**Palletizing robot arm with carton gripper**

**Who and why**
- Packing plants stack cartons by hand at the line's end, and can't find people for it.
- We sell through system integrators, who install and service the robot without our fitters.

**What it must do**
- Carry 180 kg, gripper included, at 3.15 m reach.
- Pick two filled cartons a trip (520 × 240 × 600 mm, 12 kg each, 600 high) and release each separately.
- Keep cartons upright throughout. None may fall if air or power fails.
- Set cartons down with undersides from 0.5 m and tops up to 2.4 m above the floor, with the tool flange 1.5 to 2.5 m from the robot's centre.
- Serve stations all round the full circle, with cartons laid lengthwise or crosswise at each.
- Swing a full load through 180° in 3 s.
- Run three shifts.

**Fits with**
- Mounting face 1,500 mm above the floor, as in our integrators' line layouts; anchored within a 1,250 mm square.
- Tool flange to ISO 9409-1-160, with M10 threads.
- Our controller cabinet (400 V three-phase, 24 V) and air at 6 bar.

**Limits**
- 3,000 kg complete; no single lift over 2,000 kg.
- Mean draw when palletizing: 3.08 kW.
- Dusty, hosed-down halls: robot IP67, gripper IP65.

**Service**
- One fitter can re-zero every axis by eye, and free each brake by hand with the drives dead.

**Business**
- 1,000 a year.
- Works cost at most €45,000 with gripper, without controller.
- We have machining, fabrication, painting and assembly. Regional suppliers cover plastics moulding and printing, electronics, springs, extrusions, forgings, gear cutting, heat treatment, and castings from die to sand.

## Design

**What the stack and the reach ask of the arm**

A carton hangs with its top 100 mm and its underside 700 mm below the tool flange, so the flange must work from 1.2 to 2.5 m above the floor. The shoulder sits 300 mm ahead of the waist axis and 800 mm above the mounting face, or 2.3 m above the floor. A 1,280 mm lower arm, a 1,350 mm upper arm and a flange 260 mm beyond the wrist give 3.15 m with the lower arm 80° forward and the upper arm 10° down: 300 + 1,261 + 1,329 + 260. The flange reaches 2.8 m at the lowest working height and 3.1 m at the highest.

A gantry would also do the job, but a 3.15 m radius means a frame 6.3 m across, standing among the conveyors. The arm wins on floor space.

**Keeping cartons upright without another motor**

Cartons only move, lift and turn about a vertical axis, so four driven axes are enough. A driven tilt axis would carry 180 × 9.81 × 0.26 = 0.46 kNm from the payload alone, and its motor and reducer would ride at the end of the arm. I use two levelling rods and a triangular elbow link instead.

The link's arms are 450 mm long, set so that each rod is square to its arm near mid-travel. At both ends of the upper arm's range (−20° and 120°) the upper rod's lever is still 450 × sin 20° = 154 mm. At rest, with the load centred under the flange, payload and wrist together make about 0.62 kNm, so the rod sees 4 kN. Its 38.1 × 4.76 mm tube buckles near 80 kN.

**The elbow's drive stays at the shoulder**

A motor and reducer at the elbow would weigh 92 kg and load the shoulder with 92 × 9.81 × 1.28 = 1.2 kNm. A 500 mm crank on the shoulder axis and a parallel rod drive the upper arm from below instead. The price is a limit: the two arm angles may differ by only 70°. There the crank's lever falls to 500 × cos 70° = 171 mm, and the drive's 11 kNm peak puts 64 kN into the rod. Its bearings' 96 kN is a dynamic rating, which sets their life; the peak must still be checked against the static one.

**Holding up 450 kg at arm's length**

With the lower arm at 85°, the payload and about 265 kg of upper arm, wrist and links make 445 × 9.81 × 1.28 = 5.6 kNm. The lower arm adds about 1 kNm. The shoulder drive lasts at 4.26 kNm, so it needs help. A counterweight 0.6 m behind the shoulder would have to weigh about 680 kg, which the waist would have to swing as well.

A spring balancer pulls between the elbow and a pin 300 mm above the shoulder. At 85° it has stretched 309 mm and pulls 6.4 + 0.309 × 22.7 = 13.4 kN on a 297 mm lever. That takes off 4.0 kNm and leaves 2.6. It holds two packs of three nested springs, the middle one wound the other way.

**Drives, axis by axis**

The waist must turn about 3,900 kg m² at full reach (estimated). Swinging 180° in 3 s at no more than 130°/s needs 1.4 rad/s², or 5.5 kNm. The hollow reducer allows 3.9 kNm lasting and 9.8 peak. Its ratio with the first gear stage is 33.14 × 203/30 = 224, so the motor runs at 4,860 of its 5,000 rpm.

The crank holds 180 × 9.81 × 1.35 = 2.4 kNm of payload and about 1.5 kNm of arm and wrist, against 26 Nm × 192.75 × 0.85 = 4.26 kNm. That leaves only 9%, on estimated masses. Axes 2 and 3 share one reducer type and one cover, and all three main motors are alike; the cost aim decides that.

The tool axis turns 180 kg at, say, 0.5 m radius of gyration: 45 kg m². Reaching 300°/s in half a second takes 0.47 kNm, and the drive peaks at 1.0. The reducers' own bearings carry the driven joints; at the shoulder, two roller bearings in the lower arm's foot also tie arm and crank together. The waist's must bear an estimated 31 kNm of tilt in an emergency stop, to be confirmed with the supplier.

**A full circle that still has a stop**

A fixed pin and lug would cost about 20° of turn. The waist's stop pin therefore tips 18° to either side in its seat, which gives ±180°. At full speed the load brings ½ × 3,900 × 2.27² = 10 kJ. The pin bends before a casting breaks, takes an estimated 12 kJ, and is then changed. The sum leaves out the motor's rotor and a drive that still pushes, so it must be redone with both and proved in a crash test.

**Iron, plate and tube at 1,000 a year**

The arms, frame, base, crank and wrist are ductile iron sand castings. They are hollow and full of bosses; as weldments each would need many cut pieces and long welding, 1,000 times a year. Most of their drawn faces have 1.5° draft, and machined faces get 3 mm of stock. The lower arm's wall is 14 mm and the upper arm's 11 mm. Heavy places at seats and ears need risers and chills, and the castings depend on them for soundness. A hollow ear could break and drop the arm, so ears and bearing seats pass an ultrasonic test before machining, which costs inspection time.

Joint pins and shafts are turned from tempered 42CrMo4 and ground. Five identical eyes per robot make forging dies worthwhile. Sheet covers and brackets are laser-cut, with no tooling.

The pedestal is a separate weldment, so it is its own lift. It uses 609.6 mm pipe with a 24.61 mm wall, because the gussets end on that wall and would flex a thin one. With a 17.48 mm wall the gusset ends would see an estimated 60 MPa stress range against a fatigue limit of 74. A crack there could topple the robot, and EN 1993-1-9 then allows only 74 / 1.35 = 55 MPa. The thicker wall brings the range down to about 60 × 17.48 / 24.61 = 43 MPa. The pedestal's top is faced and tapped after welding.

**A gripper meant to hold without air**

Each of two zones has its own beam, jaw, hook and cylinders. At the clamp's rated 990 N and a friction of 0.3, jaw and panel hold 2 × 0.3 × 990 = 594 N against a carton's 118 N. The hook then swings underneath. Pilot-operated check valves trap the air in both cylinders if the supply fails. Aluminium keeps the gripper near 55 kg, so with two cartons the flange carries about 79 kg.

**Lines through moving joints**

The lines enter through a gasketed connector plate and rise through a 90 mm tube in the waist. Clamps on the frame, on both arms and on the wrist grip the harness, so each joint has its own slack. Air hose and tool lead cross to the gripper in one tied bow, 1.05 m long, of which 0.85 m winds round the wrist at either end of travel. A tray between the gripper's beams keeps them off the jaws.

**Assembly and service**

The waist reducer joins base and frame from below, and the base is then bolted to the pedestal. The lower arm, with the crank already in its foot, is lowered between the frame's cheeks; reducers, covers and motors close in from both sides. Upper arm, parallel rod, wrist, levelling linkage and balancer follow, then boards, hose mast and gripper. At each axis's zero a pin or notch points to a drilled dot. Four buttons on the frame release the brakes from a supply that is live only while the motor contactors are open, or is fed from outside.

**Check against the brief**

- **Payload and reach:** reach met, 3.15 m. Whether the crank's drive can hold 180 kg there for long isn't certain until the arm's and wrist's masses are worked out; the castings and joints are to be tested under it.
- **Stacking zone:** met, 2.8 m at the lowest layer and 3.1 m at the highest. At 1.5 m the lower arm stands between −6° and 68° and the upper arm between 38° and 101°, inside their ranges.
- **Full circle:** met, ±180°.
- **Carton direction:** met. The gripper is bolted on 60° round, so for both directions over the full circle the tool axis runs from −240° to 210°; it has ±300°.
- **180° in 3 s:** to be tested. The peak torque covers it, but the inertia is estimated, and the motor must give that torque close to its top speed. The swing also needs 5.5 kNm nearly throughout, above the lasting 3.9, so the mean load over a pallet cycle must be worked out.
- **Upright cartons:** met by the linkage, whose rods are as long as their arms, 1,280 and 1,350 mm.
- **Two cartons, separate release:** met, since each zone has its own jaw and hook. If both cartons hang over the same layer, both hooks must swing out before the first is set down, and the clamp alone then holds the second. On the way to the next place a leak could then let it fall. So the controller swings its hook back under it as soon as the gripper has risen clear, and only then does the arm travel on. At 200°/s the hook's 74° take 0.4 s.
- **Holding without air or power:** not shown, and to be tested for leakage. The hook bears only the carton's jaw end and the fixed panel has no ledge, so a leaking clamp can let a carton tip out even with the hook shut. The clamp cylinder needs a rod lock that grips without air.
- **Mounting face and floor square:** met, 1,500 mm and 1,100 mm.
- **Tool flange, cabinet and air supply:** met, with six M10 on a 160 mm circle, 400 V motors, 24 V brakes and 6 bar cylinders.
- **Mass:** met. The robot's 1,750 kg, the pedestal's 920 kg and the gripper's 55 kg make 2,725 kg complete, under 3,000. The heaviest lift is the 1,750 kg robot.
- **3.08 kW, IP67/IP65 and three-shift life:** to be tested.
- **Zeroing and brake release:** met, with a mark and a button for each of the four axes.
- **€45,000:** not costed; castings, reducers and motors must be priced before release. Four motors instead of five or more, shared drives and sand castings serve it.

I accept the first two of these weak spots:

- A drive doesn't give its lasting torque and top speed together.
- The hook dips 11 mm under the carton, so it can swing only while the carton hangs free.
- With the axis 3 buffer fully squeezed, the upper arm clears the hose mast by an estimated 4 mm. This one stays open: casting tolerances could use that up, so the gap must be worked out with them and the mast moved if it closes.

design.py (build123d, millimetres) builds the pieces and their assembly, and ends with product, the parts list, where each made piece names the folder of its shop programs. Its other words: bodies: what moves as one, the first standing still; joins: how the copies of a body hold; joints: a tree, each at 0 in the pose drawn; stops: copies that meet at the end of a range; loops: pins that close a linkage; couples: gears, screws, belts and cables; followers: pushed along until they touch; springs: their two ends; cables: drawn only; order: each copy with the way it comes from, and how far; show: about six seconds of the product at work; stands: false if it is held, hung or bolted down; mounted: what a wall, door or bench holds; pushed: stays until it is moved on; yearly: how many are made in a year; spec: the ratings, loads, sizes and flows of such a product; drives: what moves each axis; tools: tool points with their payload; unit: two parts of one bought reducer or screw. Part 1 of 5:

FILE: design.py
"""Four-axis palletizing robot, 180 kg at 3.15 m, on its pedestal and with a two-zone carton gripper.

The robot's own frame has x forward, y to its left and z up from the mounting face.
"""

import math
from collections import namedtuple
from contextlib import contextmanager
from functools import cache

from build123d import *


# ---------------------------------------------------------------- axes and links
PEDESTAL_HEIGHT = 1500
SHOULDER_X, SHOULDER_Z = 300, 800
LOWER_ARM, UPPER_ARM, CRANK = 1280, 1350, 500
FLANGE_X, FLANGE_Z = 260, -247  # from the wrist pivot
LEVER, REAR_ANGLE, FRONT_ANGLE = 450, 158, 40  # both arms of the elbow link
BALANCER_PIN = 300  # above the shoulder axis
BALANCER_Y, LOWER_ROD_Y, UPPER_ROD_Y = 312, -368, -165
POSE = {1: -10, 2: 1, 3: -4, 6: 33}  # axis 2 counts forward from upright, axis 3 down from level
RANGES = {1: (-180, 180), 2: (-42, 85), 3: (-20, 120), 6: (-300, 300)}
FOLD = 70  # the most that axes 2 and 3 may differ
DRAFT = 1.5  # degrees, on sand castings
STOCK = 3  # on cast faces that are machined
GRIP = 0.04  # a bore that holds a bearing ring is this much tight: P7
LEAD_IN = 1  # chamfer at the mouth of a seat
RAMP, RAMP_ANGLE = 1.5, 30  # the longer one that an O-ring slides over


def polar(radius, angle):
    return radius * math.cos(math.radians(angle)), radius * math.sin(math.radians(angle))


REAR_X, REAR_Z = polar(LEVER, REAR_ANGLE)
FRONT_X, FRONT_Z = polar(LEVER, FRONT_ANGLE)

# ---------------------------------------------------------------- places, holes and seats
PITCH = {3: 0.5, 4: 0.7, 5: 0.8, 6: 1, 8: 1.25, 10: 1.5, 12: 1.75, 14: 2, 16: 2, 20: 2.5, 24: 3}
ON_BASE = (Align.CENTER, Align.CENTER, Align.MIN)
HANGING = (Align.CENTER, Align.CENTER, Align.MAX)
FLIP = Rot(180, 0, 0)
LEFT_RIGHT = (1, -1)

# A hole or seat starts at a place whose z points out of the metal.
Drilled = namedtuple("Drilled", "at d depth tap tap_depth pitch reamed", defaults=(0, 0, 0, False))
Seat = namedtuple("Seat", "name at face bores sealed", defaults=((), False))  # face: its diameter; bores: (diameter, depth), widest first; sealed: by an O-ring


def up(x, y, z):
    return Pos(x, y, z)


def down(x, y, z):
    return Pos(x, y, z) * FLIP


def side(x, y, z, way=0):
    """A place on a face that looks along y, away from the middle unless way says otherwise."""
    return Pos(x, y, z) * Rot(-math.copysign(90, way or y), 0, 0)


def ahead(x, y, z, way=1):
    return Pos(x, y, z) * Rot(0, 90 * way, 0)


def lifted(places, by):
    return [at * Pos(0, 0, by) for at in places]


def around(at, circle, angles):
    return [at * Pos(*polar(circle / 2, angle)) for angle in angles]


def spaced(count, first=0):
    return [first + 360 * k / count for k in range(count)]


def plain(places, d, depth):
    return [Drilled(at, d, depth) for at in places]


def reamed(places, d, depth):
    return [Drilled(at, d, depth, reamed=True) for at in places]


def tapped(places, size, depth, pitch=0, drilled=0):
    pitch = pitch or PITCH[size]
    return [Drilled(at, round(size - pitch + 0.01, 1), drilled or depth + 3 * pitch, size, depth, pitch) for at in places]


def spun(points):
    """A solid about z through the points (radius, z)."""
    return Solid.revolve(Face(Wire.make_polygon([(r, 0, z) for r, z in points])), 360, Axis.Z)


def block(x0, x1, y0, y1, z0, z1, radius=0):
    box = Solid.make_box(abs(x1 - x0), abs(y1 - y0), abs(z1 - z0), Plane((min(x0, x1), min(y0, y1), min(z0, z1))))
    return box.fillet(radius, box.edges()) if radius else box


def drills(holes):
    """What the drills and taps take out."""
    cutters = []
    for hole in holes:
        r = hole.d / 2
        mouth = [(hole.tap / 2, 0.5), (hole.tap / 2, -hole.tap_depth), (r, -hole.tap_depth)] if hole.tap else [(r, 0.5)]
        cutters.append(hole.at * spun([(0, 0.5), *mouth, (r, -hole.depth), (0, -hole.depth - 0.6 * r)]))
    return cutters


def lead_in(seat):
    """The width of a seat's chamfers, and their angle from its axis."""
    return (RAMP, RAMP_ANGLE) if seat.sealed else (LEAD_IN, 45)


def bores(seats):
    """What the mill takes out: each seat's face, and its bores with their lead-ins."""
    cutters = []
    for seat in seats:
        points, level, (width, angle) = [(0, STOCK + 2), (seat.face / 2, STOCK + 2), (seat.face / 2, 0)], 0, lead_in(seat)
        for d, depth in seat.bores:
            points += [(d / 2 + width, level), (d / 2, level - width / math.tan(math.radians(angle))), (d / 2, level := -depth)]
        cutters.append(seat.at * spun([*points, (0, level)]))
    return cutters


def cored(seat, out=40):
    """The core that leaves stock in a seat's bores, with its print."""
    points, level = [(0, out)], out
    for d, depth in seat.bores:
        points += [(d / 2 - STOCK, level), (d / 2 - STOCK, level := STOCK - depth)]
    return seat.at * spun([*points[:-1], (points[-1][0], level - 4 * STOCK), (0, level - 4 * STOCK)])


def pin_core(seat):
    (d, depth), = seat.bores
    return seat.at * spun([(0, 30), (d / 2 - STOCK, 30), (d / 2 - STOCK, STOCK - depth), (0, STOCK - depth)])


# ---------------------------------------------------------------- cast forms
def belt(circles):
    """The outline that runs anticlockwise round circles (x, y, radius); a negative radius is a hollow corner."""
    pairs = list(zip(circles, [*circles[1:], circles[0]]))
    normals = [math.atan2(b[1] - a[1], b[0] - a[0]) - math.acos((a[2] - b[2]) / math.dist(a[:2], b[:2])) for a, b in pairs]
    edges = []

    def on(circle, angle):
        return circle[0] + circle[2] * math.cos(angle), circle[1] + circle[2] * math.sin(angle)

    for k, (a, b) in enumerate(pairs):
        start, end = normals[k - 1], normals[k]
        if a[2]:
            turn = (end - start) % math.copysign(math.tau, a[2])
            edges.append(Edge.make_three_point_arc(on(a, start), on(a, start + turn / 2), on(a, end)))
        edges.append(Edge.make_line(on(a, end), on(b, end)))
    return Wire(edges)


def slab(circles, start, end, edge=0, draft=DRAFT, axis=Axis.Y):
    """An outline in x and z drawn along y (or in x and y along z) with draft, its far edge rounded."""
    plane = Plane.XZ.offset(-start) if axis == Axis.Y else Plane.XY.offset(start)
    wire = belt(circles) if len(circles) > 1 else Pos(*circles[0][:2]) * Wire.make_circle(circles[0][2])
    face, way = plane * Face(wire), axis.direction * (end - start)
    face = face if face.normal_at().dot(way) > 0 else -face
    solid = Solid.extrude_taper(face, way, draft) if draft else Solid.extrude(face, way)
    return solid.fillet(edge, solid.faces().sort_by(axis)[-1 if end > start else 0].edges()) if edge else solid


def barrel(circles, right, left, edge=0, parting=0):
    """An outline drawn both ways from the parting."""
    return slab(circles, parting, right, edge) + slab(circles, parting, left, edge)


def blended(rows, count):
    """Rows at even steps, on curves that pass through the given ones and never overshoot them."""
    steps = [b[0] - a[0] for a, b in zip(rows, rows[1:])]
    rates = [[(v - u) / h for u, v in zip(a, b)] for a, b, h in zip(rows, rows[1:], steps)]
    slopes = [rates[0], *([2 * p * q / (p + q) if p * q > 0 else 0 for p, q in zip(a, b)] for a, b in zip(rates, rates[1:])), rates[-1]]
    out = []
    for i in range(count):
        s, k = i * sum(steps) / (count - 1), 0
        while k < len(steps) - 1 and s > steps[k]:
            s, k = s - steps[k], k + 1
        t, h = s / steps[k], steps[k]
        weights = ((1 + 2 * t) * (1 - t) ** 2, t * t * (3 - 2 * t), t * (1 - t) ** 2 * h, t * t * (t - 1) * h)
        out.append([sum(w * v for w, v in zip(weights, column)) for column in zip(rows[k], rows[k + 1], slopes[k], slopes[k + 1])])
    return out


def limb(rows, along, count, wall=0, span=(-math.inf, math.inf)):
    """A loft of rounded box sections, parted at y = 0; with wall, the room inside it over span.
    A row: station, the two edges in side view, right and left face, corner radii at the two edges."""
    rows, sections, lean = blended(rows, count), [], math.tan(math.radians(DRAFT))
    for k, (s, low, high, right, left, r_low, r_high) in enumerate(rows):
        if not span[0] <= s <= span[1]:
            continue
        a, b = rows[max(k - 1, 0)], rows[min(k + 1, count - 1)]
        low += wall * math.hypot(1, (b[1] - a[1]) / (b[0] - a[0]))
        high -= wall * math.hypot(1, (b[2] - a[2]) / (b[0] - a[0]))
        right, left, r_low, r_high = right + wall, left - wall, r_low - wall, r_high - wall
        outline = belt([(high, 0, 0), (high - r_high - lean * left, left - r_high, r_high), (low + r_low + lean * left, left - r_low, r_low),
                        (low, 0, 0), (low + r_low - lean * right, right + r_low, r_low), (high - r_high + lean * right, right + r_high, r_high)])
        sections.append((Pos(0, 0, s) if along == Axis.Z else Pos(s, 0, 0) * Rot(0, -90, 0)) * outline)
    return Solid.make_loft(sections)


def rectangle(width, height, radius):
    return [(a * (width / 2 - radius), b * (height / 2 - radius), radius) for a, b in ((1, 1), (-1, 1), (-1, -1), (1, -1))]


def slot_ends(length, width):
    return [(way * (length - width) / 2, 0, width / 2) for way in LEFT_RIGHT]


def window(at, length, width, depth, out=40):
    """A round-ended opening along the place's x, with its core print."""
    return at * slab(slot_ends(length, width), -depth, out, draft=0, axis=Axis.Z)


# ---------------------------------------------------------------- sizes that several pieces share
WAIST_SEAT_Z, WAIST_FLANGE_Z = 220, 340  # the reducer's faces on base and frame
WAIST_CARRIER_CIRCLE, WAIST_CASE_CIRCLE = 300, 460
WAIST_CARRIER_ANGLES = [sector + 18 * k for sector in spaced(3, 15) for k in range(6)]
WAIST_CASE_ANGLES = spaced(24, 12.5)
WAIST_SPIGOT, WAIST_PILOT = 200, 430
GEAR_MODULE, PINION_TEETH, CENTRE_TEETH = 1.75, 30, 203
WAIST_MOTOR_ANGLE = 125
WAIST_MOTOR_X, WAIST_MOTOR_Y = polar(GEAR_MODULE * (PINION_TEETH + CENTRE_TEETH) / 2, WAIST_MOTOR_ANGLE)
OUTPUT_Y, CASE_Y, COVER_Y = 160, 215, 295  # shoulder: output face, reducer flange, cover seat
SHOULDER_PILOT, SHOULDER_SPIGOT, COVER_SPIGOT = 320, 120, 374
SHOULDER_CASE_CIRCLE, OUTPUT_CIRCLE, OUTPUT_INNER_CIRCLE = 345, 240, 164
SHOULDER_CASE_ANGLES = spaced(24, 7.5)
OUTPUT_INNER_ANGLES = spaced(3, 60)
OUTPUT_ANGLES = [sector + 12.5 * k for sector in OUTPUT_INNER_ANGLES for k in range(-3, 4)]
COVER_CIRCLE, COVER_ANGLES = 425, spaced(16, 11.25)
CORNERS = spaced(4, 45)
GUIDE_CIRCLE, GUIDE_ANGLES = 146, spaced(3)
EYE_OFFSET, PIN_SHANK, PIN_D = 24.5, 45, 40  # an eye's middle stands this far off its boss
WRIST_CASE_CIRCLE, WRIST_CASE_ANGLES, WRIST_PILOT = 175, spaced(8, 22.5), 135
DAMPER_HEIGHT = 25
DAMPERS = {"Damper": (50, DAMPER_HEIGHT), "Wide damper": (63, DAMPER_HEIGHT), "Long damper": (50, 50)}  # diameter, height
ZERO_PIN, ZERO_PIN_SEAT, ZERO_DOT = (6, 32), 10, (4, 1)  # at an axis's zero a pin or notch points to a drilled dot
WAIST_ZERO_ANGLE, WAIST_ZERO_Z, ARM_ZERO_ANGLE = 102, 305, 30  # where axes 1 and 2 are read
STUD_HOLE, STUD_BOSS_R = 9, 13  # a harness clamp's stud passes the wall between two nuts

CORD, GROOVE_WIDTH, GROOVE_DEPTH = 3, 4, 2.3  # O-rings of the oil rooms
SHAFT_SHOULDER = 9  # under a motor's flange
Motor = namedtuple("Motor", "square flange length cap circle hole pilot shaft shaft_length key tap rotor stack")
MAIN_MOTOR = Motor(180, 20, 215, 40, 200, 11, 100, 28, 55, 8, 10, 98, 120)
WRIST_MOTOR = Motor(112, 10, 165, 30, 130, 9, 80, 19, 32, 6, 6, 58, 85)  # it clears the upper arm with the damper of axis 3 squeezed

# ---------------------------------------------------------------- base
BASE_FOOT, BASE_RIM, BAY_TOP = 8, 90, 212
BAY_FRONT, BAY_REAR, BAY_HEEL, BAY_HALF, BAY_WALL = -325, -725, -650, 366, 30
BULKHEAD_X, BULKHEAD_Z, BULKHEAD_WALL, BULKHEAD_WINDOW = -520, 110, 28, (148, 396)
BULKHEAD_AT = ahead(BULKHEAD_X, 0, BULKHEAD_Z, -1)
WIRING_FRONT, WIRING_FLOOR = BAY_FRONT - 60, 22  # the sealed room behind the connector plate
WIRING_SIZE = (WIRING_FRONT - BULKHEAD_X - BULKHEAD_WALL, 2 * (BAY_HALF - BAY_WALL))
WIRING_ROOF = up(WIRING_FRONT - WIRING_SIZE[0] / 2, 0, BAY_TOP)
GASKET_LAND = 24  # the faced band round its roof and its window
BULKHEAD_PAD_HALF = BULKHEAD_WINDOW[1] / 2 + GASKET_LAND + 2
WIRING_DRAIN = Seat("breather seat", down(-468, -280, BASE_FOOT + 2), 34)
TUNNEL_Z, TUNNEL_SIZE = 44, (180, 44)  # from there to the waist
TUNNEL = ahead(WIRING_FRONT, 0, TUNNEL_Z, -1) * Rot(0, 0, 90)
BASE_OUTLINE = [(260, 110, 150), (317, 243, 48), (243, 317, 46), (-330, 320, 42), (-330, -320, 42), (243, -317, 46), (317, -243, 48), (260, -110, 150)]
BASE_DOME = [(0, 80), (345, 80), (336, 100), (240, 134), (226, 142), (222, 170), (200, 180), (186, WAIST_SEAT_Z + STOCK), (0, WAIST_SEAT_Z + STOCK)]
BASE_VAULT = [(0, -30), (312, -30), (306, 72), (292, 88), (215, 116), (203, 128), (200, 158), (186, 172), (0, 172)]
BASE_POCKETS = [[(283, 213, 16), (213, 283, 16)], [(368, 100, 20), (360, 165, 22), (320, 168, 20)], [(-213, 283, 16), (-283, 213, 16)],
                [(-345, 185, 18), (-352, 125, 14)], [(-305, 325, 20), (-345, 325, 20), (-350, 298, 16)]]  # from below, on each side
BASE_BOLT_CIRCLE, BASE_BOLT_SEAT = 800, 70
BASE_BOLT_ANGLES = [corner + way * 7.5 for corner in CORNERS for way in LEFT_RIGHT]
SLEEVE_ANGLES, SLEEVE_D = (45, 225), 25
BASE_FEET = [Seat("foot", at, 210) for at in around(down(0, 0, 0), BASE_BOLT_CIRCLE, CORNERS)]
BASE_NECK = Seat("reducer seat", up(0, 0, WAIST_SEAT_Z), 380, [(WAIST_SPIGOT, 10)])
BASE_CEILING = Seat("screw seat", down(0, 0, WAIST_SEAT_Z - 45), 364)
BASE_BOLT_SEATS = around(up(0, 0, BASE_BOLT_SEAT), BASE_BOLT_CIRCLE, BASE_BOLT_ANGLES)
BASE_COUNTERBORE = 50
BOTTOM_SCREWS = around(down(0, 0, BASE_FOOT), 650, spaced(6, 30))
ROOF_SCREWS = [WIRING_ROOF * Pos(way * (WIRING_SIZE[0] + GASKET_LAND) / 2, k * (WIRING_SIZE[1] + GASKET_LAND) / 4) for way in LEFT_RIGHT for k in range(-2, 3)]
BAY_SCREWS = [*ROOF_SCREWS, *(up(BAY_REAR + 35, way * (WIRING_SIZE[1] + GASKET_LAND) / 2, BAY_TOP) for way in LEFT_RIGHT)]
BULKHEAD_SCREWS = [BULKHEAD_AT * Pos(row * (BULKHEAD_WINDOW[0] + GASKET_LAND) / 2, k * (BULKHEAD_WINDOW[1] + GASKET_LAND) / 6) for row in (-1, 0, 1) for k in (-3, -1, 1, 3) if row or abs(k) == 3]
EARTH_PAD, EARTH_PAD_SIZE = up(WIRING_FRONT - 22, 170, 170) * Rot(0, 0, 180), (40, 90)  # faced, left bare and greased under its lugs
EARTH_POINTS = around(EARTH_PAD, 36, (90, 270))
BRACKET_PAD, BRACKET_PAD_SIZE = up(-60, 305, 118), (124, 60)
BRACKET_SCREWS = around(BRACKET_PAD, 56, (0, 180))
STOP_R, STOP_PIVOT, STOP_TILT, STOP_DOWEL = 268, 32, 18, (12, 100)  # the stop pin tips over, so that the waist turns a full circle
STOP_PAD = Seat("stop pin seat", up(-STOP_R, 0, 150), 84, [(77, 83)])
STOP_BOSS = [(8, 36, 44), (-75, 80, 0), (-75, -80, 0), (8, -36, 44)]  # it is tied into the bay's front wall
STOP_RECESS = (WIRING_FRONT - 20, WIRING_FRONT + 34, -110, 110, 80, 186)  # keeps that wall thin behind the boss
STOP_DOWEL_PORT = STOP_PAD.at * ahead(STOP_R + STOP_RECESS[1], 0, -STOP_PIVOT, -1)
BASE_CLAMP_HOLES = plain([up(x, way * 330, BASE_RIM) for x in (-150, 150) for way in LEFT_RIGHT] + [up(380, way * 60, BASE_RIM) for way in LEFT_RIGHT], 6.8, 88)
BASE_HOLES = [*plain(BASE_BOLT_SEATS, 28, 76), *plain(around(BASE_NECK.at, WAIST_CARRIER_CIRCLE, WAIST_CARRIER_ANGLES), 17.5, 48),
              *reamed(around(down(0, 0, 0), BASE_BOLT_CIRCLE, [-a for a in SLEEVE_ANGLES]), SLEEVE_D, 22),
              *tapped([STOP_DOWEL_PORT], 20, 16, 1.5, 32), *reamed([STOP_PAD.at * ahead(-52, 0, -STOP_PIVOT, -1)], STOP_DOWEL[0], 104), *tapped([WIRING_DRAIN.at], 12, 16, 1.5),
              *tapped([side(x, way * (BAY_HALF - 4), z) for x, z in ((-20, 58), (-372, 176)) for way in LEFT_RIGHT], 12, 20),  # for lifting eyes
              *tapped([side(x, -BAY_HALF + 2, z) for x, z in ((-535, 140), (-607, 76))], 6, 12),  # for the floor cables' clips
              *tapped(BOTTOM_SCREWS + BAY_SCREWS + BULKHEAD_SCREWS, 6, 12), *tapped(EARTH_POINTS, 6, 14), *tapped(BRACKET_SCREWS, 8, 16)]


@cache
def base_form():
    with BuildPart() as form:
        add(slab(BASE_OUTLINE, BASE_FOOT, BASE_RIM, 10, axis=Axis.Z))
        add(spun(BASE_DOME))
        bay = [(x, y, 12) for x, y in ((BAY_FRONT - 12, BAY_HALF - 12), (BAY_REAR - 30, BAY_HALF - 12), (BAY_REAR - 30, 12 - BAY_HALF), (BAY_FRONT - 12, 12 - BAY_HALF))]
        add(slab(bay, BASE_FOOT, BAY_TOP + STOCK, axis=Axis.Z))
        for corner in CORNERS:
            add(slab([(*polar(BASE_BOLT_CIRCLE / 2, corner + way * 7.5), 38) for way in LEFT_RIGHT], BASE_FOOT, -STOCK, draft=8, axis=Axis.Z))
        add(BRACKET_PAD * slab([(30, 0, 28), (-30, 0, 28)], -30, STOCK, draft=4, axis=Axis.Z))
        add(STOP_PAD.at * slab(STOP_BOSS, -66, STOCK, draft=2, axis=Axis.Z))
    return form.part


@cache
def base_rooms():
    inside = BAY_HALF - BAY_WALL
    with BuildPart() as rooms:
        add(block(BAY_REAR - 80, WIRING_FRONT, -inside, inside, -30, BAY_TOP + 40))
        add(block(BULKHEAD_X + 2, BULKHEAD_X + BULKHEAD_WALL, -BAY_HALF, BAY_HALF, -30, BAY_TOP + STOCK), mode=Mode.SUBTRACT)
        add(block(BULKHEAD_X - STOCK, BULKHEAD_X + 2, -BULKHEAD_PAD_HALF, BULKHEAD_PAD_HALF, -30, BAY_TOP + STOCK), mode=Mode.SUBTRACT)
        add(block(BULKHEAD_X + 2, BAY_FRONT, -BAY_HALF, BAY_HALF, -30, WIRING_FLOOR), mode=Mode.SUBTRACT)
        add(BULKHEAD_AT * slab(rectangle(*BULKHEAD_WINDOW, 12), -BULKHEAD_WALL - 10, 10, draft=0, axis=Axis.Z))
        add(EARTH_PAD * block(-40, 14, -32, 32, -26, STOCK, 2), mode=Mode.SUBTRACT)
        heel = [(BAY_HEEL + 14, -30, 0), (BAY_REAR - 14, BAY_TOP + 40, 0), (BAY_REAR - 80, BAY_TOP + 40, 0), (BAY_REAR - 80, -30, 0)]
        add(slab(heel, -BAY_HALF - 20, BAY_HALF + 20, draft=0))
        add([at * slab([(0, 0, 44)], BASE_RIM - BASE_BOLT_SEAT, 180, draft=0, axis=Axis.Z) for at in BASE_BOLT_SEATS if at.position.X < BAY_FRONT + 20])  # room for the socket
        add(spun(BASE_VAULT))
        add([slab([(x, way * y, r) for x, y, r in pocket[::way]], -30, BASE_BOLT_SEAT - 6, draft=0, axis=Axis.Z) for pocket in BASE_POCKETS for way in LEFT_RIGHT])
        add([window(TUNNEL, *TUNNEL_SIZE, 120, 10), block(*STOP_RECESS, 10)])
        add(STOP_PAD.at * slab([(0, way * 8, 62) for way in LEFT_RIGHT], -10, -95, 8, axis=Axis.Z), mode=Mode.SUBTRACT)
        add([cored(BASE_NECK._replace(bores=[(WAIST_SPIGOT, 50)])), pin_core(STOP_PAD)])
    return rooms.part


def make_base():
    with BuildPart() as base:
        add(base_form())
        add(base_rooms(), mode=Mode.SUBTRACT)
        add(block(BAY_REAR - 50, BAY_FRONT + 10, -BAY_HALF, BAY_HALF, BAY_TOP, BAY_TOP + 10), mode=Mode.SUBTRACT)
        add(block(BULKHEAD_X - 10, BULKHEAD_X, -BULKHEAD_PAD_HALF - 10, BULKHEAD_PAD_HALF + 10, 0, BAY_TOP + 10), mode=Mode.SUBTRACT)
        add(bores([BASE_NECK, BASE_CEILING, STOP_PAD, WIRING_DRAIN, *BASE_FEET]), mode=Mode.SUBTRACT)
        for pad, size in ((BRACKET_PAD, BRACKET_PAD_SIZE), (EARTH_PAD, EARTH_PAD_SIZE)):
            with BuildSketch(Plane(pad)):
                RectangleRounded(*size, 7.94)
            extrude(amount=10, mode=Mode.SUBTRACT)
        with Locations(*BASE_BOLT_SEATS):
            Cylinder(BASE_COUNTERBORE / 2, BAY_TOP, align=ON_BASE, mode=Mode.SUBTRACT)
        add(drills(BASE_HOLES + BASE_CLAMP_HOLES), mode=Mode.SUBTRACT)
    return base.part


# ---------------------------------------------------------------- turning frame
SKIRT_Z, DECK_UNDER, DECK_TOP, DECK_PAD = 285, 382, 436, 445
SKIRT_R, SKIRT_INSIDE, SKIRT_RIBS = 282, 252, 24
SKIRT_LUGS = {0: (297, 76), WAIST_ZERO_ANGLE: (308, 30), 268: (306, 84)}  # angle: radius and width; the first bears the stop lug, the second the zero mark
STOP_LUG = [(0, 50, 68), (42, 47, 32)]  # depth under the skirt, length and width at its root and its end; its flanks meet the tipped stop pin
CHEEK_R, CHEEK_IN, CHEEK_OUT, CHEEK_EDGE = 272, 175, 292, 36
HORN = (SHOULDER_X + REAR_X, SHOULDER_Z + REAR_Z)
CHEEK_FOOT_Z = DECK_UNDER + 42
LEFT_CHEEK = [(SHOULDER_X, SHOULDER_Z, CHEEK_R), (72, CHEEK_FOOT_Z, 40), (420, CHEEK_FOOT_Z, 40)]
RIGHT_CHEEK = [(SHOULDER_X, SHOULDER_Z, CHEEK_R), (*HORN, 76), (-115, 640, -120), (58, CHEEK_FOOT_Z, 40), (420, CHEEK_FOOT_Z, 40)]
HORN_POCKETS = [[(*HORN, 38)], [(110, 1015, 14), (-45, 1008, 14), (-50, 935, 14), (48, 900, 14)], [(30, 850, 12), (-85, 885, 12), (32, 735, 12)]]
CHEEK_POCKETS, CHEEK_SKIN = [[(72, 662, 12), (72, 592, 12), (128, 592, 12)], [(432, 556, 16), (409, 466, 14)]], 24
RING_POCKET, RING_POCKET_ARCS = (222, 42), [(-58, -14), (4, 36), (66, 102), (120, 176), (194, 238)]  # radius and width; between the ribs round each reducer
DECK_OUTLINE = [(170, 262, 34), (-175, 232, 62), (-10, 0, 300), (-150, -255, 60), (170, -281, 34)]
FRONT_WINDOW, FRONT_WINDOW_SIZE = ahead(460, 0, 482) * Rot(0, 0, 90), (220, 76)
# Floor and front wall between the cheeks. Over the window the wall widens inward to a beam, which bears 700 kN at the forward stop
APRON = [(474, 545, 14), (410, 547, 12), (410, 524, 12), (415, 478, -34), (150, 420, 12), (150, 398, 12), (420, CHEEK_FOOT_Z, 38)]
BOARD_ROOM, BOARD_PAD_Y = (92, 380, 444, 546), 296  # x and z of the boards' pocket, and its cover's seat
LEAD_ROOM = (60, 378, 452, 562)  # its like in the right cheek
BOARD_CENTRE = side((BOARD_ROOM[0] + BOARD_ROOM[1]) / 2, BOARD_PAD_Y, (BOARD_ROOM[2] + BOARD_ROOM[3]) / 2)
BOARD_COVER_SIZE = (324, 122)
BOARD_COVER_SCREWS = [BOARD_CENTRE * Pos(a * 153, b * 44) for a in LEFT_RIGHT for b in LEFT_RIGHT]
CHEEK_SEATS = [Seat("reducer seat", side(SHOULDER_X, way * COVER_Y, SHOULDER_Z), 464, [(COVER_SPIGOT, COVER_Y - CASE_Y), (SHOULDER_PILOT, COVER_Y - CHEEK_IN + 2)], True) for way in LEFT_RIGHT]
BALANCER_SEAT = Seat("balancer pin seat", side(SHOULDER_X, BALANCER_Y - EYE_OFFSET, SHOULDER_Z + BALANCER_PIN), 88, [(PIN_D, PIN_SHANK + 3)])
HORN_SEAT = Seat("levelling pin seat", side(HORN[0], LOWER_ROD_Y + EYE_OFFSET, HORN[1]), 104, [(PIN_D, PIN_SHANK + 3)])
WAIST_SEAT = Seat("waist reducer seat", down(0, 0, WAIST_FLANGE_Z), 496, [(WAIST_PILOT, 14)], True)
WAIST_MOTOR_SEAT = Seat("motor seat", up(WAIST_MOTOR_X, WAIST_MOTOR_Y, DECK_PAD), 262, [(MAIN_MOTOR.pilot, 8)])
PINION_Z, PINION_WELL_D = 374, 60
PINION_WELL = up(WAIST_MOTOR_X, WAIST_MOTOR_Y, PINION_Z - 2)  # milled, so that 8 of iron always part the oil from the case screws
TUBE_SEAT = Seat("cable tube seal seat", up(0, 0, DECK_PAD), 176, [(130, 14)])
BACK_DAMPER = (-68, 123, 250)  # on the lower arm: meets the lug on the left cheek
BACK_LUG = Pos(SHOULDER_X, 0, SHOULDER_Z) * Rot(0, RANGES[2][0] - 1, 0) * Pos(BACK_DAMPER[0] - DAMPER_HEIGHT, 0, BACK_DAMPER[2])
CRANK_THROAT = (-214, 68, -80)  # the hollow in the crank's outline
CRANK_FLANK_ANGLE, CRANK_FLANK_OFFSET = 197, 8  # its damper lands square on the flank that runs out of that hollow
CRANK_LUG = (Pos(SHOULDER_X, -134, SHOULDER_Z) * Rot(0, RANGES[3][1] + 0.5, 0) * Pos(CRANK_THROAT[0], 0, CRANK_THROAT[1])
             * Rot(0, CRANK_FLANK_ANGLE, 0) * Pos(CRANK_FLANK_OFFSET, 0, -CRANK_THROAT[2] - DAMPER_HEIGHT - 0.5))
CRANK_POST = Seat("damper seat", up(SHOULDER_X - CRANK * math.cos(math.radians(RANGES[3][0] - 1)), -53, 527), 70)
FRONT_POST = Seat("damper seat", up(465, 0, 565), 70)
FRAME_DAMPERS = [CRANK_POST.at, FRONT_POST.at, CRANK_LUG]
FORK_LIFT_BOSSES, FORK_LIFT_Y = [(-4, 60, 590, 700), (4, 60, 582, 642)], 304  # x and z, on the left and the right cheek
FORK_LIFT_HOLES = [*(side(x, y, 408) for x in (-100, 95) for y in (296, -315)), *(side(32, way * FORK_LIFT_Y, 612) for way in LEFT_RIGHT)]
CALIBRATION_BOSS = Pos(SHOULDER_X, 235, SHOULDER_Z) * Rot(0, 62, 0) * Pos(0, 0, CHEEK_R + 12)
FRAME_ZERO_DOTS = [Rot(0, 0, WAIST_ZERO_ANGLE) * ahead(SKIRT_LUGS[WAIST_ZERO_ANGLE][0] - 2, 0, WAIST_ZERO_Z), Pos(SHOULDER_X, CHEEK_IN + 9, SHOULDER_Z) * Rot(0, ARM_ZERO_ANGLE, 0) * Pos(0, 0, CHEEK_R)]
DECK_CLAMP = up(120, 25, DECK_TOP)  # holds the arm's harness above the waist
FRAME_DECK_CLAMPS = plain(around(up(0, 0, DECK_TOP), 600, (150, 165, 180, 195, 210)) + [up(350, y, 444) for y in range(-150, 151, 50)], 6.8, 62)
FRAME_CHEEK_CLAMPS = plain([side(x, -CHEEK_OUT, z) for x, z in ((60, 990), (-30, 985), (-25, 940), (0, 840), (180, 495), (205, 480))], 6.8, 28)
LEAD_WINDOW, LEAD_WINDOW_SIZE = side(200, CHEEK_IN + 20, 495), (90, 60)
BATTERY_SEAT = side(310, CHEEK_IN + 20, 495)
BATTERY_SCREWS = around(BATTERY_SEAT, 84, (0, 180))
FRAME_PLUGS = [up(*polar(170, angle), DECK_TOP - 2) for angle in (215, 340)]
FRAME_PLUG_SEATS = [Seat("plug seat", at, 32) for at in FRAME_PLUGS]  # spot faces for the oil plugs' seals, DIN 3852
FRAME_HOLES = [*tapped(around(WAIST_SEAT.at, WAIST_CASE_CIRCLE, [-a for a in WAIST_CASE_ANGLES]), 12, 21.5, drilled=24.5),
               *tapped([at for seat in CHEEK_SEATS for at in around(seat.at * Pos(0, 0, CASE_Y - COVER_Y), SHOULDER_CASE_CIRCLE, SHOULDER_CASE_ANGLES)], 12, 24),
               *tapped([at for seat in CHEEK_SEATS for at in around(seat.at, COVER_CIRCLE, COVER_ANGLES)], 8, 19),
               *tapped(around(WAIST_MOTOR_SEAT.at, MAIN_MOTOR.circle, CORNERS), 10, 20),
               *tapped(BOARD_COVER_SCREWS + around(TUBE_SEAT.at, GUIDE_CIRCLE, spaced(3, 60)), 6, 12),
               *tapped(FRAME_DAMPERS, 8, 16), *tapped([DECK_CLAMP], 8, 15), *tapped(FORK_LIFT_HOLES, 16, 30), *plain(FRAME_ZERO_DOTS, *ZERO_DOT),
               *tapped([CALIBRATION_BOSS], 20, 17, 1.5), *tapped([side(SHOULDER_X + 52, CHEEK_OUT - 22, SHOULDER_Z + CHEEK_R)], 10, 20),
               *tapped(BATTERY_SCREWS, 4, 8), *tapped(FRAME_PLUGS, 20, 18, 1.5, 34)]


def pad_on_cheek(room, start, end, edge=0):
    x0, x1, z0, z1 = (limit + way * 8 for limit, way in zip(room, 2 * LEFT_RIGHT))
    return slab([(x1, z1, 8), (x0, z1, 8), (x0, z0, 8), (x1, z0, 8)], start, end, edge)


@cache
def frame_form():
    with BuildPart() as form:
        add(slab([(0, 0, SKIRT_R + 2)], DECK_UNDER, SKIRT_Z, axis=Axis.Z))
        rib = slab([(SKIRT_R + 8, 10, 5), (SKIRT_R - 12, 10, 5), (SKIRT_R - 12, -10, 5), (SKIRT_R + 8, -10, 5)], DECK_UNDER, SKIRT_Z + 6, axis=Axis.Z)
        add([Rot(0, 0, angle) * rib for angle in spaced(SKIRT_RIBS, 7.5) if all(10 < (angle - lug) % 360 < 350 for lug in SKIRT_LUGS)])
        for angle, (radius, width) in SKIRT_LUGS.items():
            outline = [(x, way * (width / 2 - 6), 6) for x, way in ((radius - 6, 1), (SKIRT_R - 14, 1), (SKIRT_R - 14, -1), (radius - 6, -1))]
            add(Rot(0, 0, angle) * slab(outline, DECK_UNDER, SKIRT_Z, axis=Axis.Z))
        add(Solid.make_loft([up(STOP_R, 0, SKIRT_Z - depth) * belt(rectangle(length, width, 5)) for depth, length, width in STOP_LUG], True))
        add(slab(DECK_OUTLINE, DECK_UNDER, DECK_TOP, 10, axis=Axis.Z))
        add(slab([(0, 0, SKIRT_R + 15)], DECK_UNDER, DECK_TOP - 8, axis=Axis.Z) & block(100, 400, -250, 250, 0, 500))
        add(slab(APRON, -CHEEK_IN - 40, CHEEK_IN + 40, draft=0))
        for way, outline in zip(LEFT_RIGHT, (LEFT_CHEEK, RIGHT_CHEEK)):
            cheek = slab(outline, way * CHEEK_IN, way * CHEEK_OUT, CHEEK_EDGE)
            add(cheek.chamfer(5, None, cheek.faces().sort_by(Axis.Y)[0 if way > 0 else -1].edges()))
            add(slab([(SHOULDER_X, SHOULDER_Z, 228)], way * (CHEEK_OUT - 10), way * (COVER_Y + STOCK)))
        lug = [(SHOULDER_X, SHOULDER_Z + BALANCER_PIN, 48), (SHOULDER_X - 60, SHOULDER_Z + 215, 20), (SHOULDER_X + 75, SHOULDER_Z + 210, 20)]
        add(slab(lug, CHEEK_IN + 5, CHEEK_OUT - 22, 8))
        add(BALANCER_SEAT.at * slab([(0, 0, 42)], -30, STOCK, axis=Axis.Z))
        add(slab([(*HORN, 50)], -CHEEK_OUT + 20, LOWER_ROD_Y + EYE_OFFSET - STOCK, draft=6))
        for way, (x0, x1, z0, z1) in zip(LEFT_RIGHT, FORK_LIFT_BOSSES):  # the left one is clear of the spindle over the motor seat
            add(pad_on_cheek((x0, x1, z0, z1), way * (CHEEK_IN + 5), way * FORK_LIFT_Y, 4))
        add(CALIBRATION_BOSS * slab([(0, 0, 30)], -42, 0, axis=Axis.Z))
        add(BACK_LUG * block(-40, 0, 104, CHEEK_IN + 30, -36, 26, 5))
        add(CRANK_LUG * block(-26, 26, -40, 25, -35, 0, 4))
        add(Pos(SHOULDER_X, 0, SHOULDER_Z) * slab([(*polar(r, 51), 36) for r in (205, 229)], 12 - CHEEK_IN, -CHEEK_IN - 10, draft=0))  # its foot
        half = MAIN_MOTOR.square / 2 - 18
        add(WAIST_MOTOR_SEAT.at * slab([(*polar(half * math.sqrt(2), a), 22) for a in CORNERS], -20, STOCK, axis=Axis.Z))
        add(TUBE_SEAT.at * slab([(0, 0, 86)], -20, STOCK, axis=Axis.Z))
        add(CRANK_POST.at * slab([(0, 0, 33)], -100, STOCK, draft=4, axis=Axis.Z))
        add(FRONT_POST.at * slab([(0, 0, 33)], -36, STOCK, axis=Axis.Z))
        width, height = (size / 2 - 10 for size in BOARD_COVER_SIZE)
        add(BOARD_CENTRE * slab([(width, height, 12), (-width, height, 12), (-width, -height, 12), (width, -height, 12)], -30, STOCK, axis=Axis.Z))
    return form.part


@cache
def cheek_pockets(way):
    """The pockets between a cheek's ribs, which open toward the middle."""
    with BuildPart() as pockets:
        add([slab(pocket, way * CHEEK_IN, way * (CHEEK_OUT - CHEEK_SKIN)) for pocket in CHEEK_POCKETS + (HORN_POCKETS if way < 0 else [])])
        with BuildSketch(Plane(side(SHOULDER_X, way * CHEEK_IN, SHOULDER_Z))):
            for arc in RING_POCKET_ARCS:
                start, end = sorted(-way * angle for angle in arc)
                SlotArc(Edge.make_circle(RING_POCKET[0], start_angle=start, end_angle=end), RING_POCKET[1])
        extrude(amount=CHEEK_OUT - CHEEK_SKIN - CHEEK_IN - 6, taper=DRAFT)
        if way < 0:
            add(pad_on_cheek(LEAD_ROOM, -CHEEK_IN + 20, -CHEEK_OUT + 22))
    return pockets.part


@cache
def frame_rooms():
    pilot, seat_z = WAIST_PILOT / 2 - STOCK, WAIST_FLANGE_Z - STOCK
    with BuildPart() as rooms:
        add(spun([(0, 238), (SKIRT_INSIDE + 2, 238), (SKIRT_INSIDE, seat_z), (pilot, seat_z), (pilot, 378), (238, 382), (238, 400), (230, 406), (60, 406), (60, 470), (0, 470)]))  # gear room
        add(WAIST_MOTOR_SEAT.at * spun([(0, 20), (32, 20), (32, -50), (0, -50)]))
        add([*map(cored, CHEEK_SEATS), pin_core(BALANCER_SEAT), pin_core(HORN_SEAT)])
        add([cheek_pockets(way) for way in LEFT_RIGHT])
        add(pad_on_cheek(BOARD_ROOM, BOARD_PAD_Y + 5, CHEEK_IN + 20))
        add(window(LEAD_WINDOW, *LEAD_WINDOW_SIZE, 30, 12))  # leads to the boards
        add(window(side(273, -CHEEK_OUT, 517), 130, 76, 40))  # leads to the axis 3 motor
        add(window(FRONT_WINDOW, *FRONT_WINDOW_SIZE, 70, 60))
    return rooms.part


def make_frame():
    width, height = BOARD_COVER_SIZE
    with BuildPart() as frame:
        add(frame_form())
        add(frame_rooms(), mode=Mode.SUBTRACT)
        add(bores([*CHEEK_SEATS, BALANCER_SEAT, HORN_SEAT, WAIST_SEAT, WAIST_MOTOR_SEAT, TUBE_SEAT, CRANK_POST, FRONT_POST, *FRAME_PLUG_SEATS]), mode=Mode.SUBTRACT)
        with Locations(BOARD_CENTRE):
            Box(width + 8, height + 8, 10, align=ON_BASE, mode=Mode.SUBTRACT)
        with Locations(PINION_WELL):
            Cylinder(PINION_WELL_D / 2, 15, align=ON_BASE, mode=Mode.SUBTRACT)
        add(drills(FRAME_HOLES + FRAME_DECK_CLAMPS + FRAME_CHEEK_CLAMPS), mode=Mode.SUBTRACT)
    return frame.part


# ---------------------------------------------------------------- shoulder cover
COVER_R, COVER_FACE, COVER_INSIDE, COVER_SCREW_SEAT, COVER_SCALLOP = 224, 33, -8, 18, 28
COVER_PARTING = 13  # level with the floor of its oil room
COVER_MOTOR_SEAT = Seat("motor seat", up(0, 0, 25), 250, [(MAIN_MOTOR.pilot, 2)])
COVER_BORE = Seat("motor pilot", down(0, 0, COVER_INSIDE), 110, [(MAIN_MOTOR.pilot, 37)])
COVER_GROOVE = (388, GROOVE_WIDTH, GROOVE_DEPTH)  # middle diameter, width, depth
PLUG_CIRCLE = 326
COVER_PLUG_SEATS = [Seat("plug seat", at, 32) for at in around(up(0, 0, COVER_FACE - 2), PLUG_CIRCLE, (90, 208, 270))]
COVER_SCREW_SEATS = around(up(0, 0, COVER_SCREW_SEAT), COVER_CIRCLE, COVER_ANGLES)
COVER_HOLES = [*plain(COVER_SCREW_SEATS, 9, 22), *tapped(around(COVER_MOTOR_SEAT.at, MAIN_MOTOR.circle, CORNERS), 10, 20, drilled=23),
               *tapped([seat.at for seat in COVER_PLUG_SEATS], 20, 22, 1.5)]


@cache
def cover_form():
    bore, recess, spigot, seat = MAIN_MOTOR.pilot / 2 - STOCK, COVER_MOTOR_SEAT.face / 2, COVER_SPIGOT / 2 + STOCK, COVER_MOTOR_SEAT.at.position.Z + STOCK
    return spun([(bore + 1, seat), (bore, COVER_PARTING), (bore + 1, COVER_INSIDE), (116, COVER_INSIDE), (136, COVER_PARTING), (175, COVER_PARTING), (178, COVER_INSIDE), (spigot - 0.5, COVER_INSIDE),
                 (spigot, -STOCK), (COVER_R, -STOCK), (COVER_R + 0.5, COVER_PARTING), (COVER_R, 20), (COVER_R - 6, 28), (COVER_R - 22, COVER_FACE), (recess + 3, COVER_FACE), (recess + 1, seat)])


def make_shoulder_cover():
    groove, width, depth = COVER_GROOVE
    spigot = COVER_SPIGOT / 2 - 0.03
    with BuildPart() as cover:
        add(cover_form())
        add(spun([(spigot, 0), (spigot, COVER_INSIDE + LEAD_IN), (spigot - 2 * LEAD_IN, COVER_INSIDE - LEAD_IN), (COVER_R + 5, COVER_INSIDE - LEAD_IN), (COVER_R + 5, 0)]), mode=Mode.SUBTRACT)
        with BuildSketch():
            Circle((groove + width) / 2)
            Circle((groove - width) / 2, mode=Mode.SUBTRACT)
        extrude(amount=depth, mode=Mode.SUBTRACT)
        add(bores([COVER_MOTOR_SEAT, COVER_BORE, *COVER_PLUG_SEATS]), mode=Mode.SUBTRACT)
        with Locations(*COVER_SCREW_SEATS):
            Cylinder(COVER_SCALLOP / 2, 20, align=ON_BASE, mode=Mode.SUBTRACT)
        add(drills(COVER_HOLES), mode=Mode.SUBTRACT)
    return cover.part


# ---------------------------------------------------------------- lower arm: origin on the shoulder axis, z toward the elbow
LOWER_ROWS = [(-20, -110, 150, -72, 146, 25, 40), (110, -90, 204, -74, 146, 25, 45), (200, -56, 226, -86, 142, 25, 60), (290, -45, 226, -114, 128, 25, 75),
              (400, -38, 220, -120, 120, 25, 85), (650, -33, 196, -118, 118, 25, 85), (890, -37, 160, -118, 118, 25, 75), (1050, -47, 122, -126, 126, 25, 50),
              (1150, -56, 96, -134, 134, 24, 32), (LOWER_ARM, -64, 64, -134, 134, 22, 22)]
LOWER_WALL, LOWER_BOSS, FOOT_R, FOOT_RIGHT, FOOT_FLAT = 14, 20, 175, -80, -168
FOOT_OUTLINE = [(0, 0, FOOT_R), (-72, -140, 36), (72, -140, 36)]
FOOT_CORNERS = [(88, -100, 17), (-88, -100, 17), (-77, -131, 17), (77, -131, 17)]  # the foot's room runs out into its two corners
EAR_R, EAR_IN, EAR_OUT, FORK_DEPTH = 72, 90, 140, 170
CRANK_BEARING = (65, SHOULDER_SPIGOT, 38)  # bore, outside, width
ELBOW_BEARING = (60, 95, 23)
ELBOW_SEAL = (65, 85, 8)
ELBOW_BEARING_Y = 106
SPIGOT_DEPTH = 8
CRANK_FLOAT = 1.5  # the crank's outer rings slide so far each way, and its own reducer alone places it
FOOT_SEATS = [Seat("output face", side(0, OUTPUT_Y, 0), 290, [(CRANK_BEARING[1] + 0.02, CRANK_BEARING[2] + SPIGOT_DEPTH + CRANK_FLOAT)]),
              Seat("crank bearing seat", side(0, FOOT_RIGHT, 0), 180, [(CRANK_BEARING[1] + 0.02, CRANK_BEARING[2] + CRANK_FLOAT)])]
CRANK_IN, CRANK_R, CRANK_BORE = -100, 140, 70
ARM_ZERO_PINS = [Rot(0, ARM_ZERO_ANGLE, 0) * side(0, CHEEK_IN - 26, CHEEK_R), side(CRANK_R + 7, CRANK_IN + 10, 0)]  # axis 2 is set first, then the crank against the arm
EAR_SEATS = [Seat("elbow bearing seat", side(0, way * EAR_OUT, LOWER_ARM), 150, [(ELBOW_BEARING[1] - GRIP, EAR_OUT - ELBOW_BEARING_Y), (ELBOW_SEAL[1], EAR_OUT - EAR_IN + 2)]) for way in LEFT_RIGHT]
FOOT_GUIDE = down(0, 35, FOOT_FLAT)
REAR_WINDOW_Z = 660
CABLE_NOTCH, CABLE_NOTCH_SIZE, NOTCH_RIM = ahead(-58, 0, 1120, -1), (190, 72), 20

STOP_RIBS = [(107, 120), (140, 162), (185, 174)]  # z and inner x of the cross ribs behind the wall that meets the forward stop
OUTPUT_BOSS_R = OUTPUT_INNER_CIRCLE / 2 + 22  # leaves 14 of iron round the inner output screws, whose holes stand in oil
ARM_DAMPERS = [ahead(*BACK_DAMPER, -1), ahead(BACK_DAMPER[0], -40, BACK_DAMPER[2], -1), ahead(-72, 0, 950, -1)]  # they meet the frame, the crank, and the parallel rod or the upper arm's tail
LOWER_CLAMPS = [(40, 800), (60, 450), (60, 620), (25, 960)]  # x and z of the dress pack's holes, through both sides; the first takes the harness clamp
LOWER_HOLES = [*tapped(around(FOOT_SEATS[0].at, OUTPUT_CIRCLE, OUTPUT_ANGLES), 12, 24), *tapped(around(FOOT_SEATS[0].at, OUTPUT_INNER_CIRCLE, OUTPUT_INNER_ANGLES), 16, 30),
               *tapped(around(FOOT_GUIDE, GUIDE_CIRCLE, GUIDE_ANGLES), 6, 12), *tapped(ARM_DAMPERS, 8, 16), *reamed(ARM_ZERO_PINS, ZERO_PIN[0], ZERO_PIN_SEAT + 2)]
LOWER_CLAMP_SEATS = [side(x, way * 121, z) for x, z in LOWER_CLAMPS for way in LEFT_RIGHT]
LOWER_CLAMP_HOLES = plain(LOWER_CLAMP_SEATS[:1], STUD_HOLE, 23) + tapped(LOWER_CLAMP_SEATS[1:], 8, 20)


def stud_boss(seat, thickness):
    return seat * slab([(0, 0, STUD_BOSS_R)], -thickness, 0, draft=0, axis=Axis.Z)


@cache
def lower_arm_form():
    with BuildPart() as form:
        add(limb(LOWER_ROWS, Axis.Z, 30))
        add(barrel(FOOT_OUTLINE, FOOT_RIGHT + 2, OUTPUT_Y - 6, 14))
        add(slab([(0, 0, 142)], OUTPUT_Y - 20, OUTPUT_Y + STOCK))
        add(slab([(0, 0, 86)], FOOT_RIGHT + 20, FOOT_RIGHT - STOCK))
        add(barrel([(0, LOWER_ARM, EAR_R)], -EAR_OUT - STOCK, EAR_OUT + STOCK, 4))
        add([at * slab([(0, 0, 12)], -22, 0, 2, 6, Axis.Z) for at in ARM_ZERO_PINS])
        for at, right, left in zip(ARM_DAMPERS[1:], (-72, -28), (148, 28)):
            x, _, z = at.position
            add(barrel([(0, z + 20, 8), (x + 2, z + 20, 8), (x + 2, z - 20, 8), (0, z - 20, 8)], right, left, 3))
        add(barrel([(-20, REAR_WINDOW_Z + 90, 8), (-48, REAR_WINDOW_Z + 90, 8), (-48, REAR_WINDOW_Z - 90, 8), (-20, REAR_WINDOW_Z - 90, 8)], -70, 70)
            & window(ahead(-20, 0, REAR_WINDOW_Z, -1), 150, 116, 6, 20))
        x, _, z = CABLE_NOTCH.position
        add(barrel([(-20, z + 20, 8), (x + 7, z + 20, 8), (x + 7, z - 130, 8), (-20, z - 130, 8)], -70, 70) & window(CABLE_NOTCH, *(size + 2 * NOTCH_RIM for size in CABLE_NOTCH_SIZE), 30))
        add(stud_boss(LOWER_CLAMP_SEATS[0], 10))
    return form.part


@cache
def lower_arm_rooms():
    with BuildPart() as rooms:
        add(limb(LOWER_ROWS, Axis.Z, 30, LOWER_WALL, (20, 1160)))
        add([slab([(x + LOWER_WALL / 2, z, LOWER_WALL / 2), (240, z, LOWER_WALL / 2)], -OUTPUT_Y, OUTPUT_Y, draft=0) for z, x in STOP_RIBS], mode=Mode.SUBTRACT)
        add(stud_boss(LOWER_CLAMP_SEATS[0], LOWER_BOSS), mode=Mode.SUBTRACT)
        add([slab(outline, FOOT_RIGHT + 22, OUTPUT_Y - 20, 12, draft=0) for outline in ([(0, 0, FOOT_R - 19)], FOOT_CORNERS)])
        add(slab([(0, 0, 140)], OUTPUT_Y, OUTPUT_Y - 42, 10, draft=0), mode=Mode.SUBTRACT)  # the flange that the output screws go into
        add(slab([(0, 0, OUTPUT_BOSS_R)], OUTPUT_Y, OUTPUT_Y - 56, 6, draft=0), mode=Mode.SUBTRACT)
        add(slab([(0, 0, 80)], FOOT_RIGHT, FOOT_RIGHT + 48, 6, draft=0), mode=Mode.SUBTRACT)
        add(slab([(0, 0, CRANK_BEARING[1] / 2 - 5)], FOOT_RIGHT - 40, OUTPUT_Y + 40, draft=0))
        add(FOOT_GUIDE * slab([(0, 0, 47)], -40, 10, draft=0, axis=Axis.Z))
        add(block(-120, 120, FOOT_RIGHT - 10, OUTPUT_Y + 10, FOOT_FLAT - 40, FOOT_FLAT))
        add(block(-220, -104, -ROD_HALF - 7, ROD_HALF + 7, -170, 170, 12))  # the parallel rod folds into the foot
        add(block(-150, 170, -EAR_IN, EAR_IN, LOWER_ARM - FORK_DEPTH, LOWER_ARM + 130, 24))
        add([cored(seat) for seat in EAR_SEATS])
        add(window(CABLE_NOTCH, *CABLE_NOTCH_SIZE, 48, 42))
        add(window(ahead(-35, 0, REAR_WINDOW_Z, -1), 110, 76, 30))
        for at in ARM_DAMPERS[1:]:
            x, _, z = at.position
            add(block(x - 40, x, -100, 155, z - 30, z + 30))
    return rooms.part


def make_lower_arm():
    with BuildPart() as arm:
        add(lower_arm_form())
        add(lower_arm_rooms(), mode=Mode.SUBTRACT)
        add(bores(FOOT_SEATS + EAR_SEATS), mode=Mode.SUBTRACT)
        add(drills(LOWER_HOLES + LOWER_CLAMP_HOLES), mode=Mode.SUBTRACT)
    return arm.part


# ---------------------------------------------------------------- crank and parallel rod
FORK_IN, FORK_OUT, FORK_R, FORK_BORE = 38, 68, 68, 50
ROD_BEARING = (40, 80, 28)
ROD_HALF, ROD_EYE_R, ROD_WIDTH, ROD_FLANGE = 33, 60, 94, 14
ROD_FLARE, ROD_FLARE_R = 130, 300  # the shank blends into each eye


def fork_seats():
    return [Seat("rod shaft seat", side(-CRANK, way * FORK_OUT, 0), 140, [(FORK_BORE, FORK_OUT - FORK_IN + 2)]) for way in LEFT_RIGHT]


def fork_gap(way):
    """The room in which the parallel rod swings: upward from the crank (1), downward from the upper arm (-1)."""
    reach = polar(230, 90 - FOLD)
    circles = [(-CRANK, 0, ROD_EYE_R + 14), (reach[0] - CRANK, way * reach[1], ROD_WIDTH / 2 + 8), (-CRANK - 70, way * 110, 30), (-CRANK - 70, -way * 60, 30)]
    return slab(circles[::way], -FORK_IN, FORK_IN, draft=0) + block(-CRANK - 70, 46 - CRANK, -FORK_IN, FORK_IN, 0, -way * 120)


CRANK_SEATS = [Seat("output face", side(0, -OUTPUT_Y, 0), 300, [(SHOULDER_SPIGOT, SPIGOT_DEPTH)]),
               Seat("journal seat", side(0, CRANK_IN + 4, 0, 1), 120, [(CRANK_BORE, 58)]), *fork_seats()]
CRANK_HOLES = [*tapped(around(CRANK_SEATS[0].at, OUTPUT_CIRCLE, OUTPUT_ANGLES), 12, 24), *tapped(around(CRANK_SEATS[0].at, OUTPUT_INNER_CIRCLE, OUTPUT_INNER_ANGLES), 16, 30)]
CRANK_ZERO_DOT = plain([ahead(CRANK_R, CRANK_IN - 17, 0)], *ZERO_DOT)
CRANK_CLAMP_HOLES = plain([side(x, -OUTPUT_Y, z) for x, z in ((-165, -20), (-130, -112), (-260, -76), (-345, -58))], 6.8, 92)
HARNESS_RELIEF = [(-275, 18, 30), (-170, -12, 0), (-170, 80, 0), (-320, 80, 0)]  # in x and y, where the harness leaves the lower arm's foot at full stretch


@cache
def crank_form():
    with BuildPart() as form:
        add(slab([(0, 0, CRANK_R), CRANK_THROAT, (-CRANK, 0, FORK_R + 2), (-255, -76, 66)], CRANK_IN, -OUTPUT_Y + 4, 8))
        add(slab([(0, 0, CRANK_R - 4)], CRANK_IN - 20, -OUTPUT_Y - STOCK))
        add(slab([(0, 0, 56)], CRANK_IN, CRANK_IN + 4 + STOCK, draft=10))
        add(slab([(-CRANK, 0, FORK_R + 2), (-255, -76, 66)], CRANK_IN, FORK_OUT - 3, 10))
        add(slab([(-CRANK, 0, 52)], FORK_IN + 10, FORK_OUT + STOCK))
        add(slab(HARNESS_RELIEF, -170, 150, draft=0, axis=Axis.Z), mode=Mode.SUBTRACT)
    return form.part


@cache
def crank_rooms():
    flank = -FORK_OUT - STOCK
    with BuildPart() as rooms:
        add(fork_gap(1))
        add(slab([(-430, flank, 0), (-600, flank, 0), (-600, -180, 0), (-150, -180, 0)], -170, 150, draft=0, axis=Axis.Z))
        add([cored(seat) for seat in CRANK_SEATS[2:]])
        add(slab([(0, 0, CRANK_BORE / 2 - STOCK)], -OUTPUT_Y - 40, CRANK_IN + 40, draft=0))
        add(slab([(-255, -76, 40), (-345, -58, 32)], FORK_OUT + 30, -72, 16, draft=0))
    return rooms.part


def make_crank():
    with BuildPart() as crank:
        add(crank_form())
        add(crank_rooms(), mode=Mode.SUBTRACT)
        add(bores(CRANK_SEATS), mode=Mode.SUBTRACT)
        add(drills(CRANK_HOLES + CRANK_ZERO_DOT + CRANK_CLAMP_HOLES), mode=Mode.SUBTRACT)
    return crank.part


ROD_SHOULDER, ROD_RELIEF = ROD_HALF + ROD_BEARING[2] / 2, (70, 4)  # the relief clears the bearing's seal and inner ring
ROD_COLLAR_BORE = FORK_BORE + 0.55  # this greased collar round each shaft keeps the rod from twisting on its two spherical bearings
ROD_COLLAR_FLARE = 5  # its cored lead-in for the shaft
ROD_BORES = [(ROD_BEARING[1] - GRIP, ROD_SHOULDER), (ROD_RELIEF[0], ROD_SHOULDER + ROD_RELIEF[1]), (ROD_COLLAR_BORE, 2 * ROD_HALF - LEAD_IN)]
ROD_SEATS = [Seat("bearing seat", side(0, ROD_HALF, z), 130, ROD_BORES) for z in (0, LOWER_ARM)]
ROD_CLAMP_HOLES = plain([side(0, 8, z) for z in (130, LOWER_ARM / 2, LOWER_ARM - 130)], 6.8, 20)


@cache
def parallel_rod_form():
    with BuildPart() as form:
        front = [(ROD_WIDTH / 2 + ROD_FLARE_R, z, -ROD_FLARE_R) for z in (ROD_FLARE, LOWER_ARM - ROD_FLARE)]
        add(barrel([(0, 0, ROD_EYE_R - 1), *front, (0, LOWER_ARM, ROD_EYE_R - 1), *((-x, z, r) for x, z, r in front[::-1])], -ROD_HALF + 1, ROD_HALF - 1, 5))
        for z in (0, LOWER_ARM):
            add(barrel([(0, z, ROD_EYE_R)], -ROD_HALF, ROD_HALF + STOCK, 4))
        for way in LEFT_RIGHT:
            channel = [(0, z, ROD_WIDTH / 2 - ROD_FLANGE) for z in (115, LOWER_ARM - 115)]
            add(slab(channel, way * ROD_HALF, way * 8, 8, draft=12), mode=Mode.SUBTRACT)
    return form.part


def parallel_rod_rooms():
    wide, neck, floor, back = ROD_BEARING[1] / 2 - 4, ROD_COLLAR_BORE / 2 - STOCK, STOCK - ROD_SHOULDER, -2 * ROD_HALF
    core = spun([(0, 30), (wide, 30), (wide, floor + STOCK), (wide - STOCK, floor), (neck, floor), (neck, back + ROD_COLLAR_FLARE),
                 (neck + ROD_COLLAR_FLARE, back), (neck + ROD_COLLAR_FLARE, back - 30), (0, back - 30)])
    return Compound([seat.at * core for seat in ROD_SEATS])


def make_parallel_rod():
    with BuildPart() as rod:
        add(parallel_rod_form())
        add(parallel_rod_rooms(), mode=Mode.SUBTRACT)
        add(bores(ROD_SEATS) + drills(ROD_CLAMP_HOLES), mode=Mode.SUBTRACT)
    return rod.part


# ---------------------------------------------------------------- upper arm: origin on the elbow axis, x toward the wrist
UPPER_ROWS = [(x, low, high, -half, half, r, r) for x, low, high, half, r in (
    (-CRANK, -20, 60, 62, 16), (-420, 6, 116, 64, 18), (-333, 10, 172, 72, 22), (-250, 10, 254, 78, 26), (-180, 10, 312, 80, 28), (-100, 10, 328, 81, 28),
    (0, 14, 322, 82, 28), (140, 48, 305, 82, 26), (285, 74, 284, 80, 24), (400, 80, 264, 79, 24), (800, 21, 189, 73, 24), (1200, -40, 111, 66, 22),
    (1270, -48, 92, 54, 20), (UPPER_ARM, -50, 52, 49, 18))]
UPPER_WALL, UPPER_BOSS, HUB_HALF, TIP_HALF, TIP_R = 11, 18, 85, 53, 56
ARM_SLOTS, SLOT_SIZE, SLOT_TILT = [(95, 225), (535, 162)], (215, 58), 9
SLOT_MOUTH, SLOT_FLARES = (290, 76), [(75, 84), (70, 84)]  # each slot flares to this size between two y
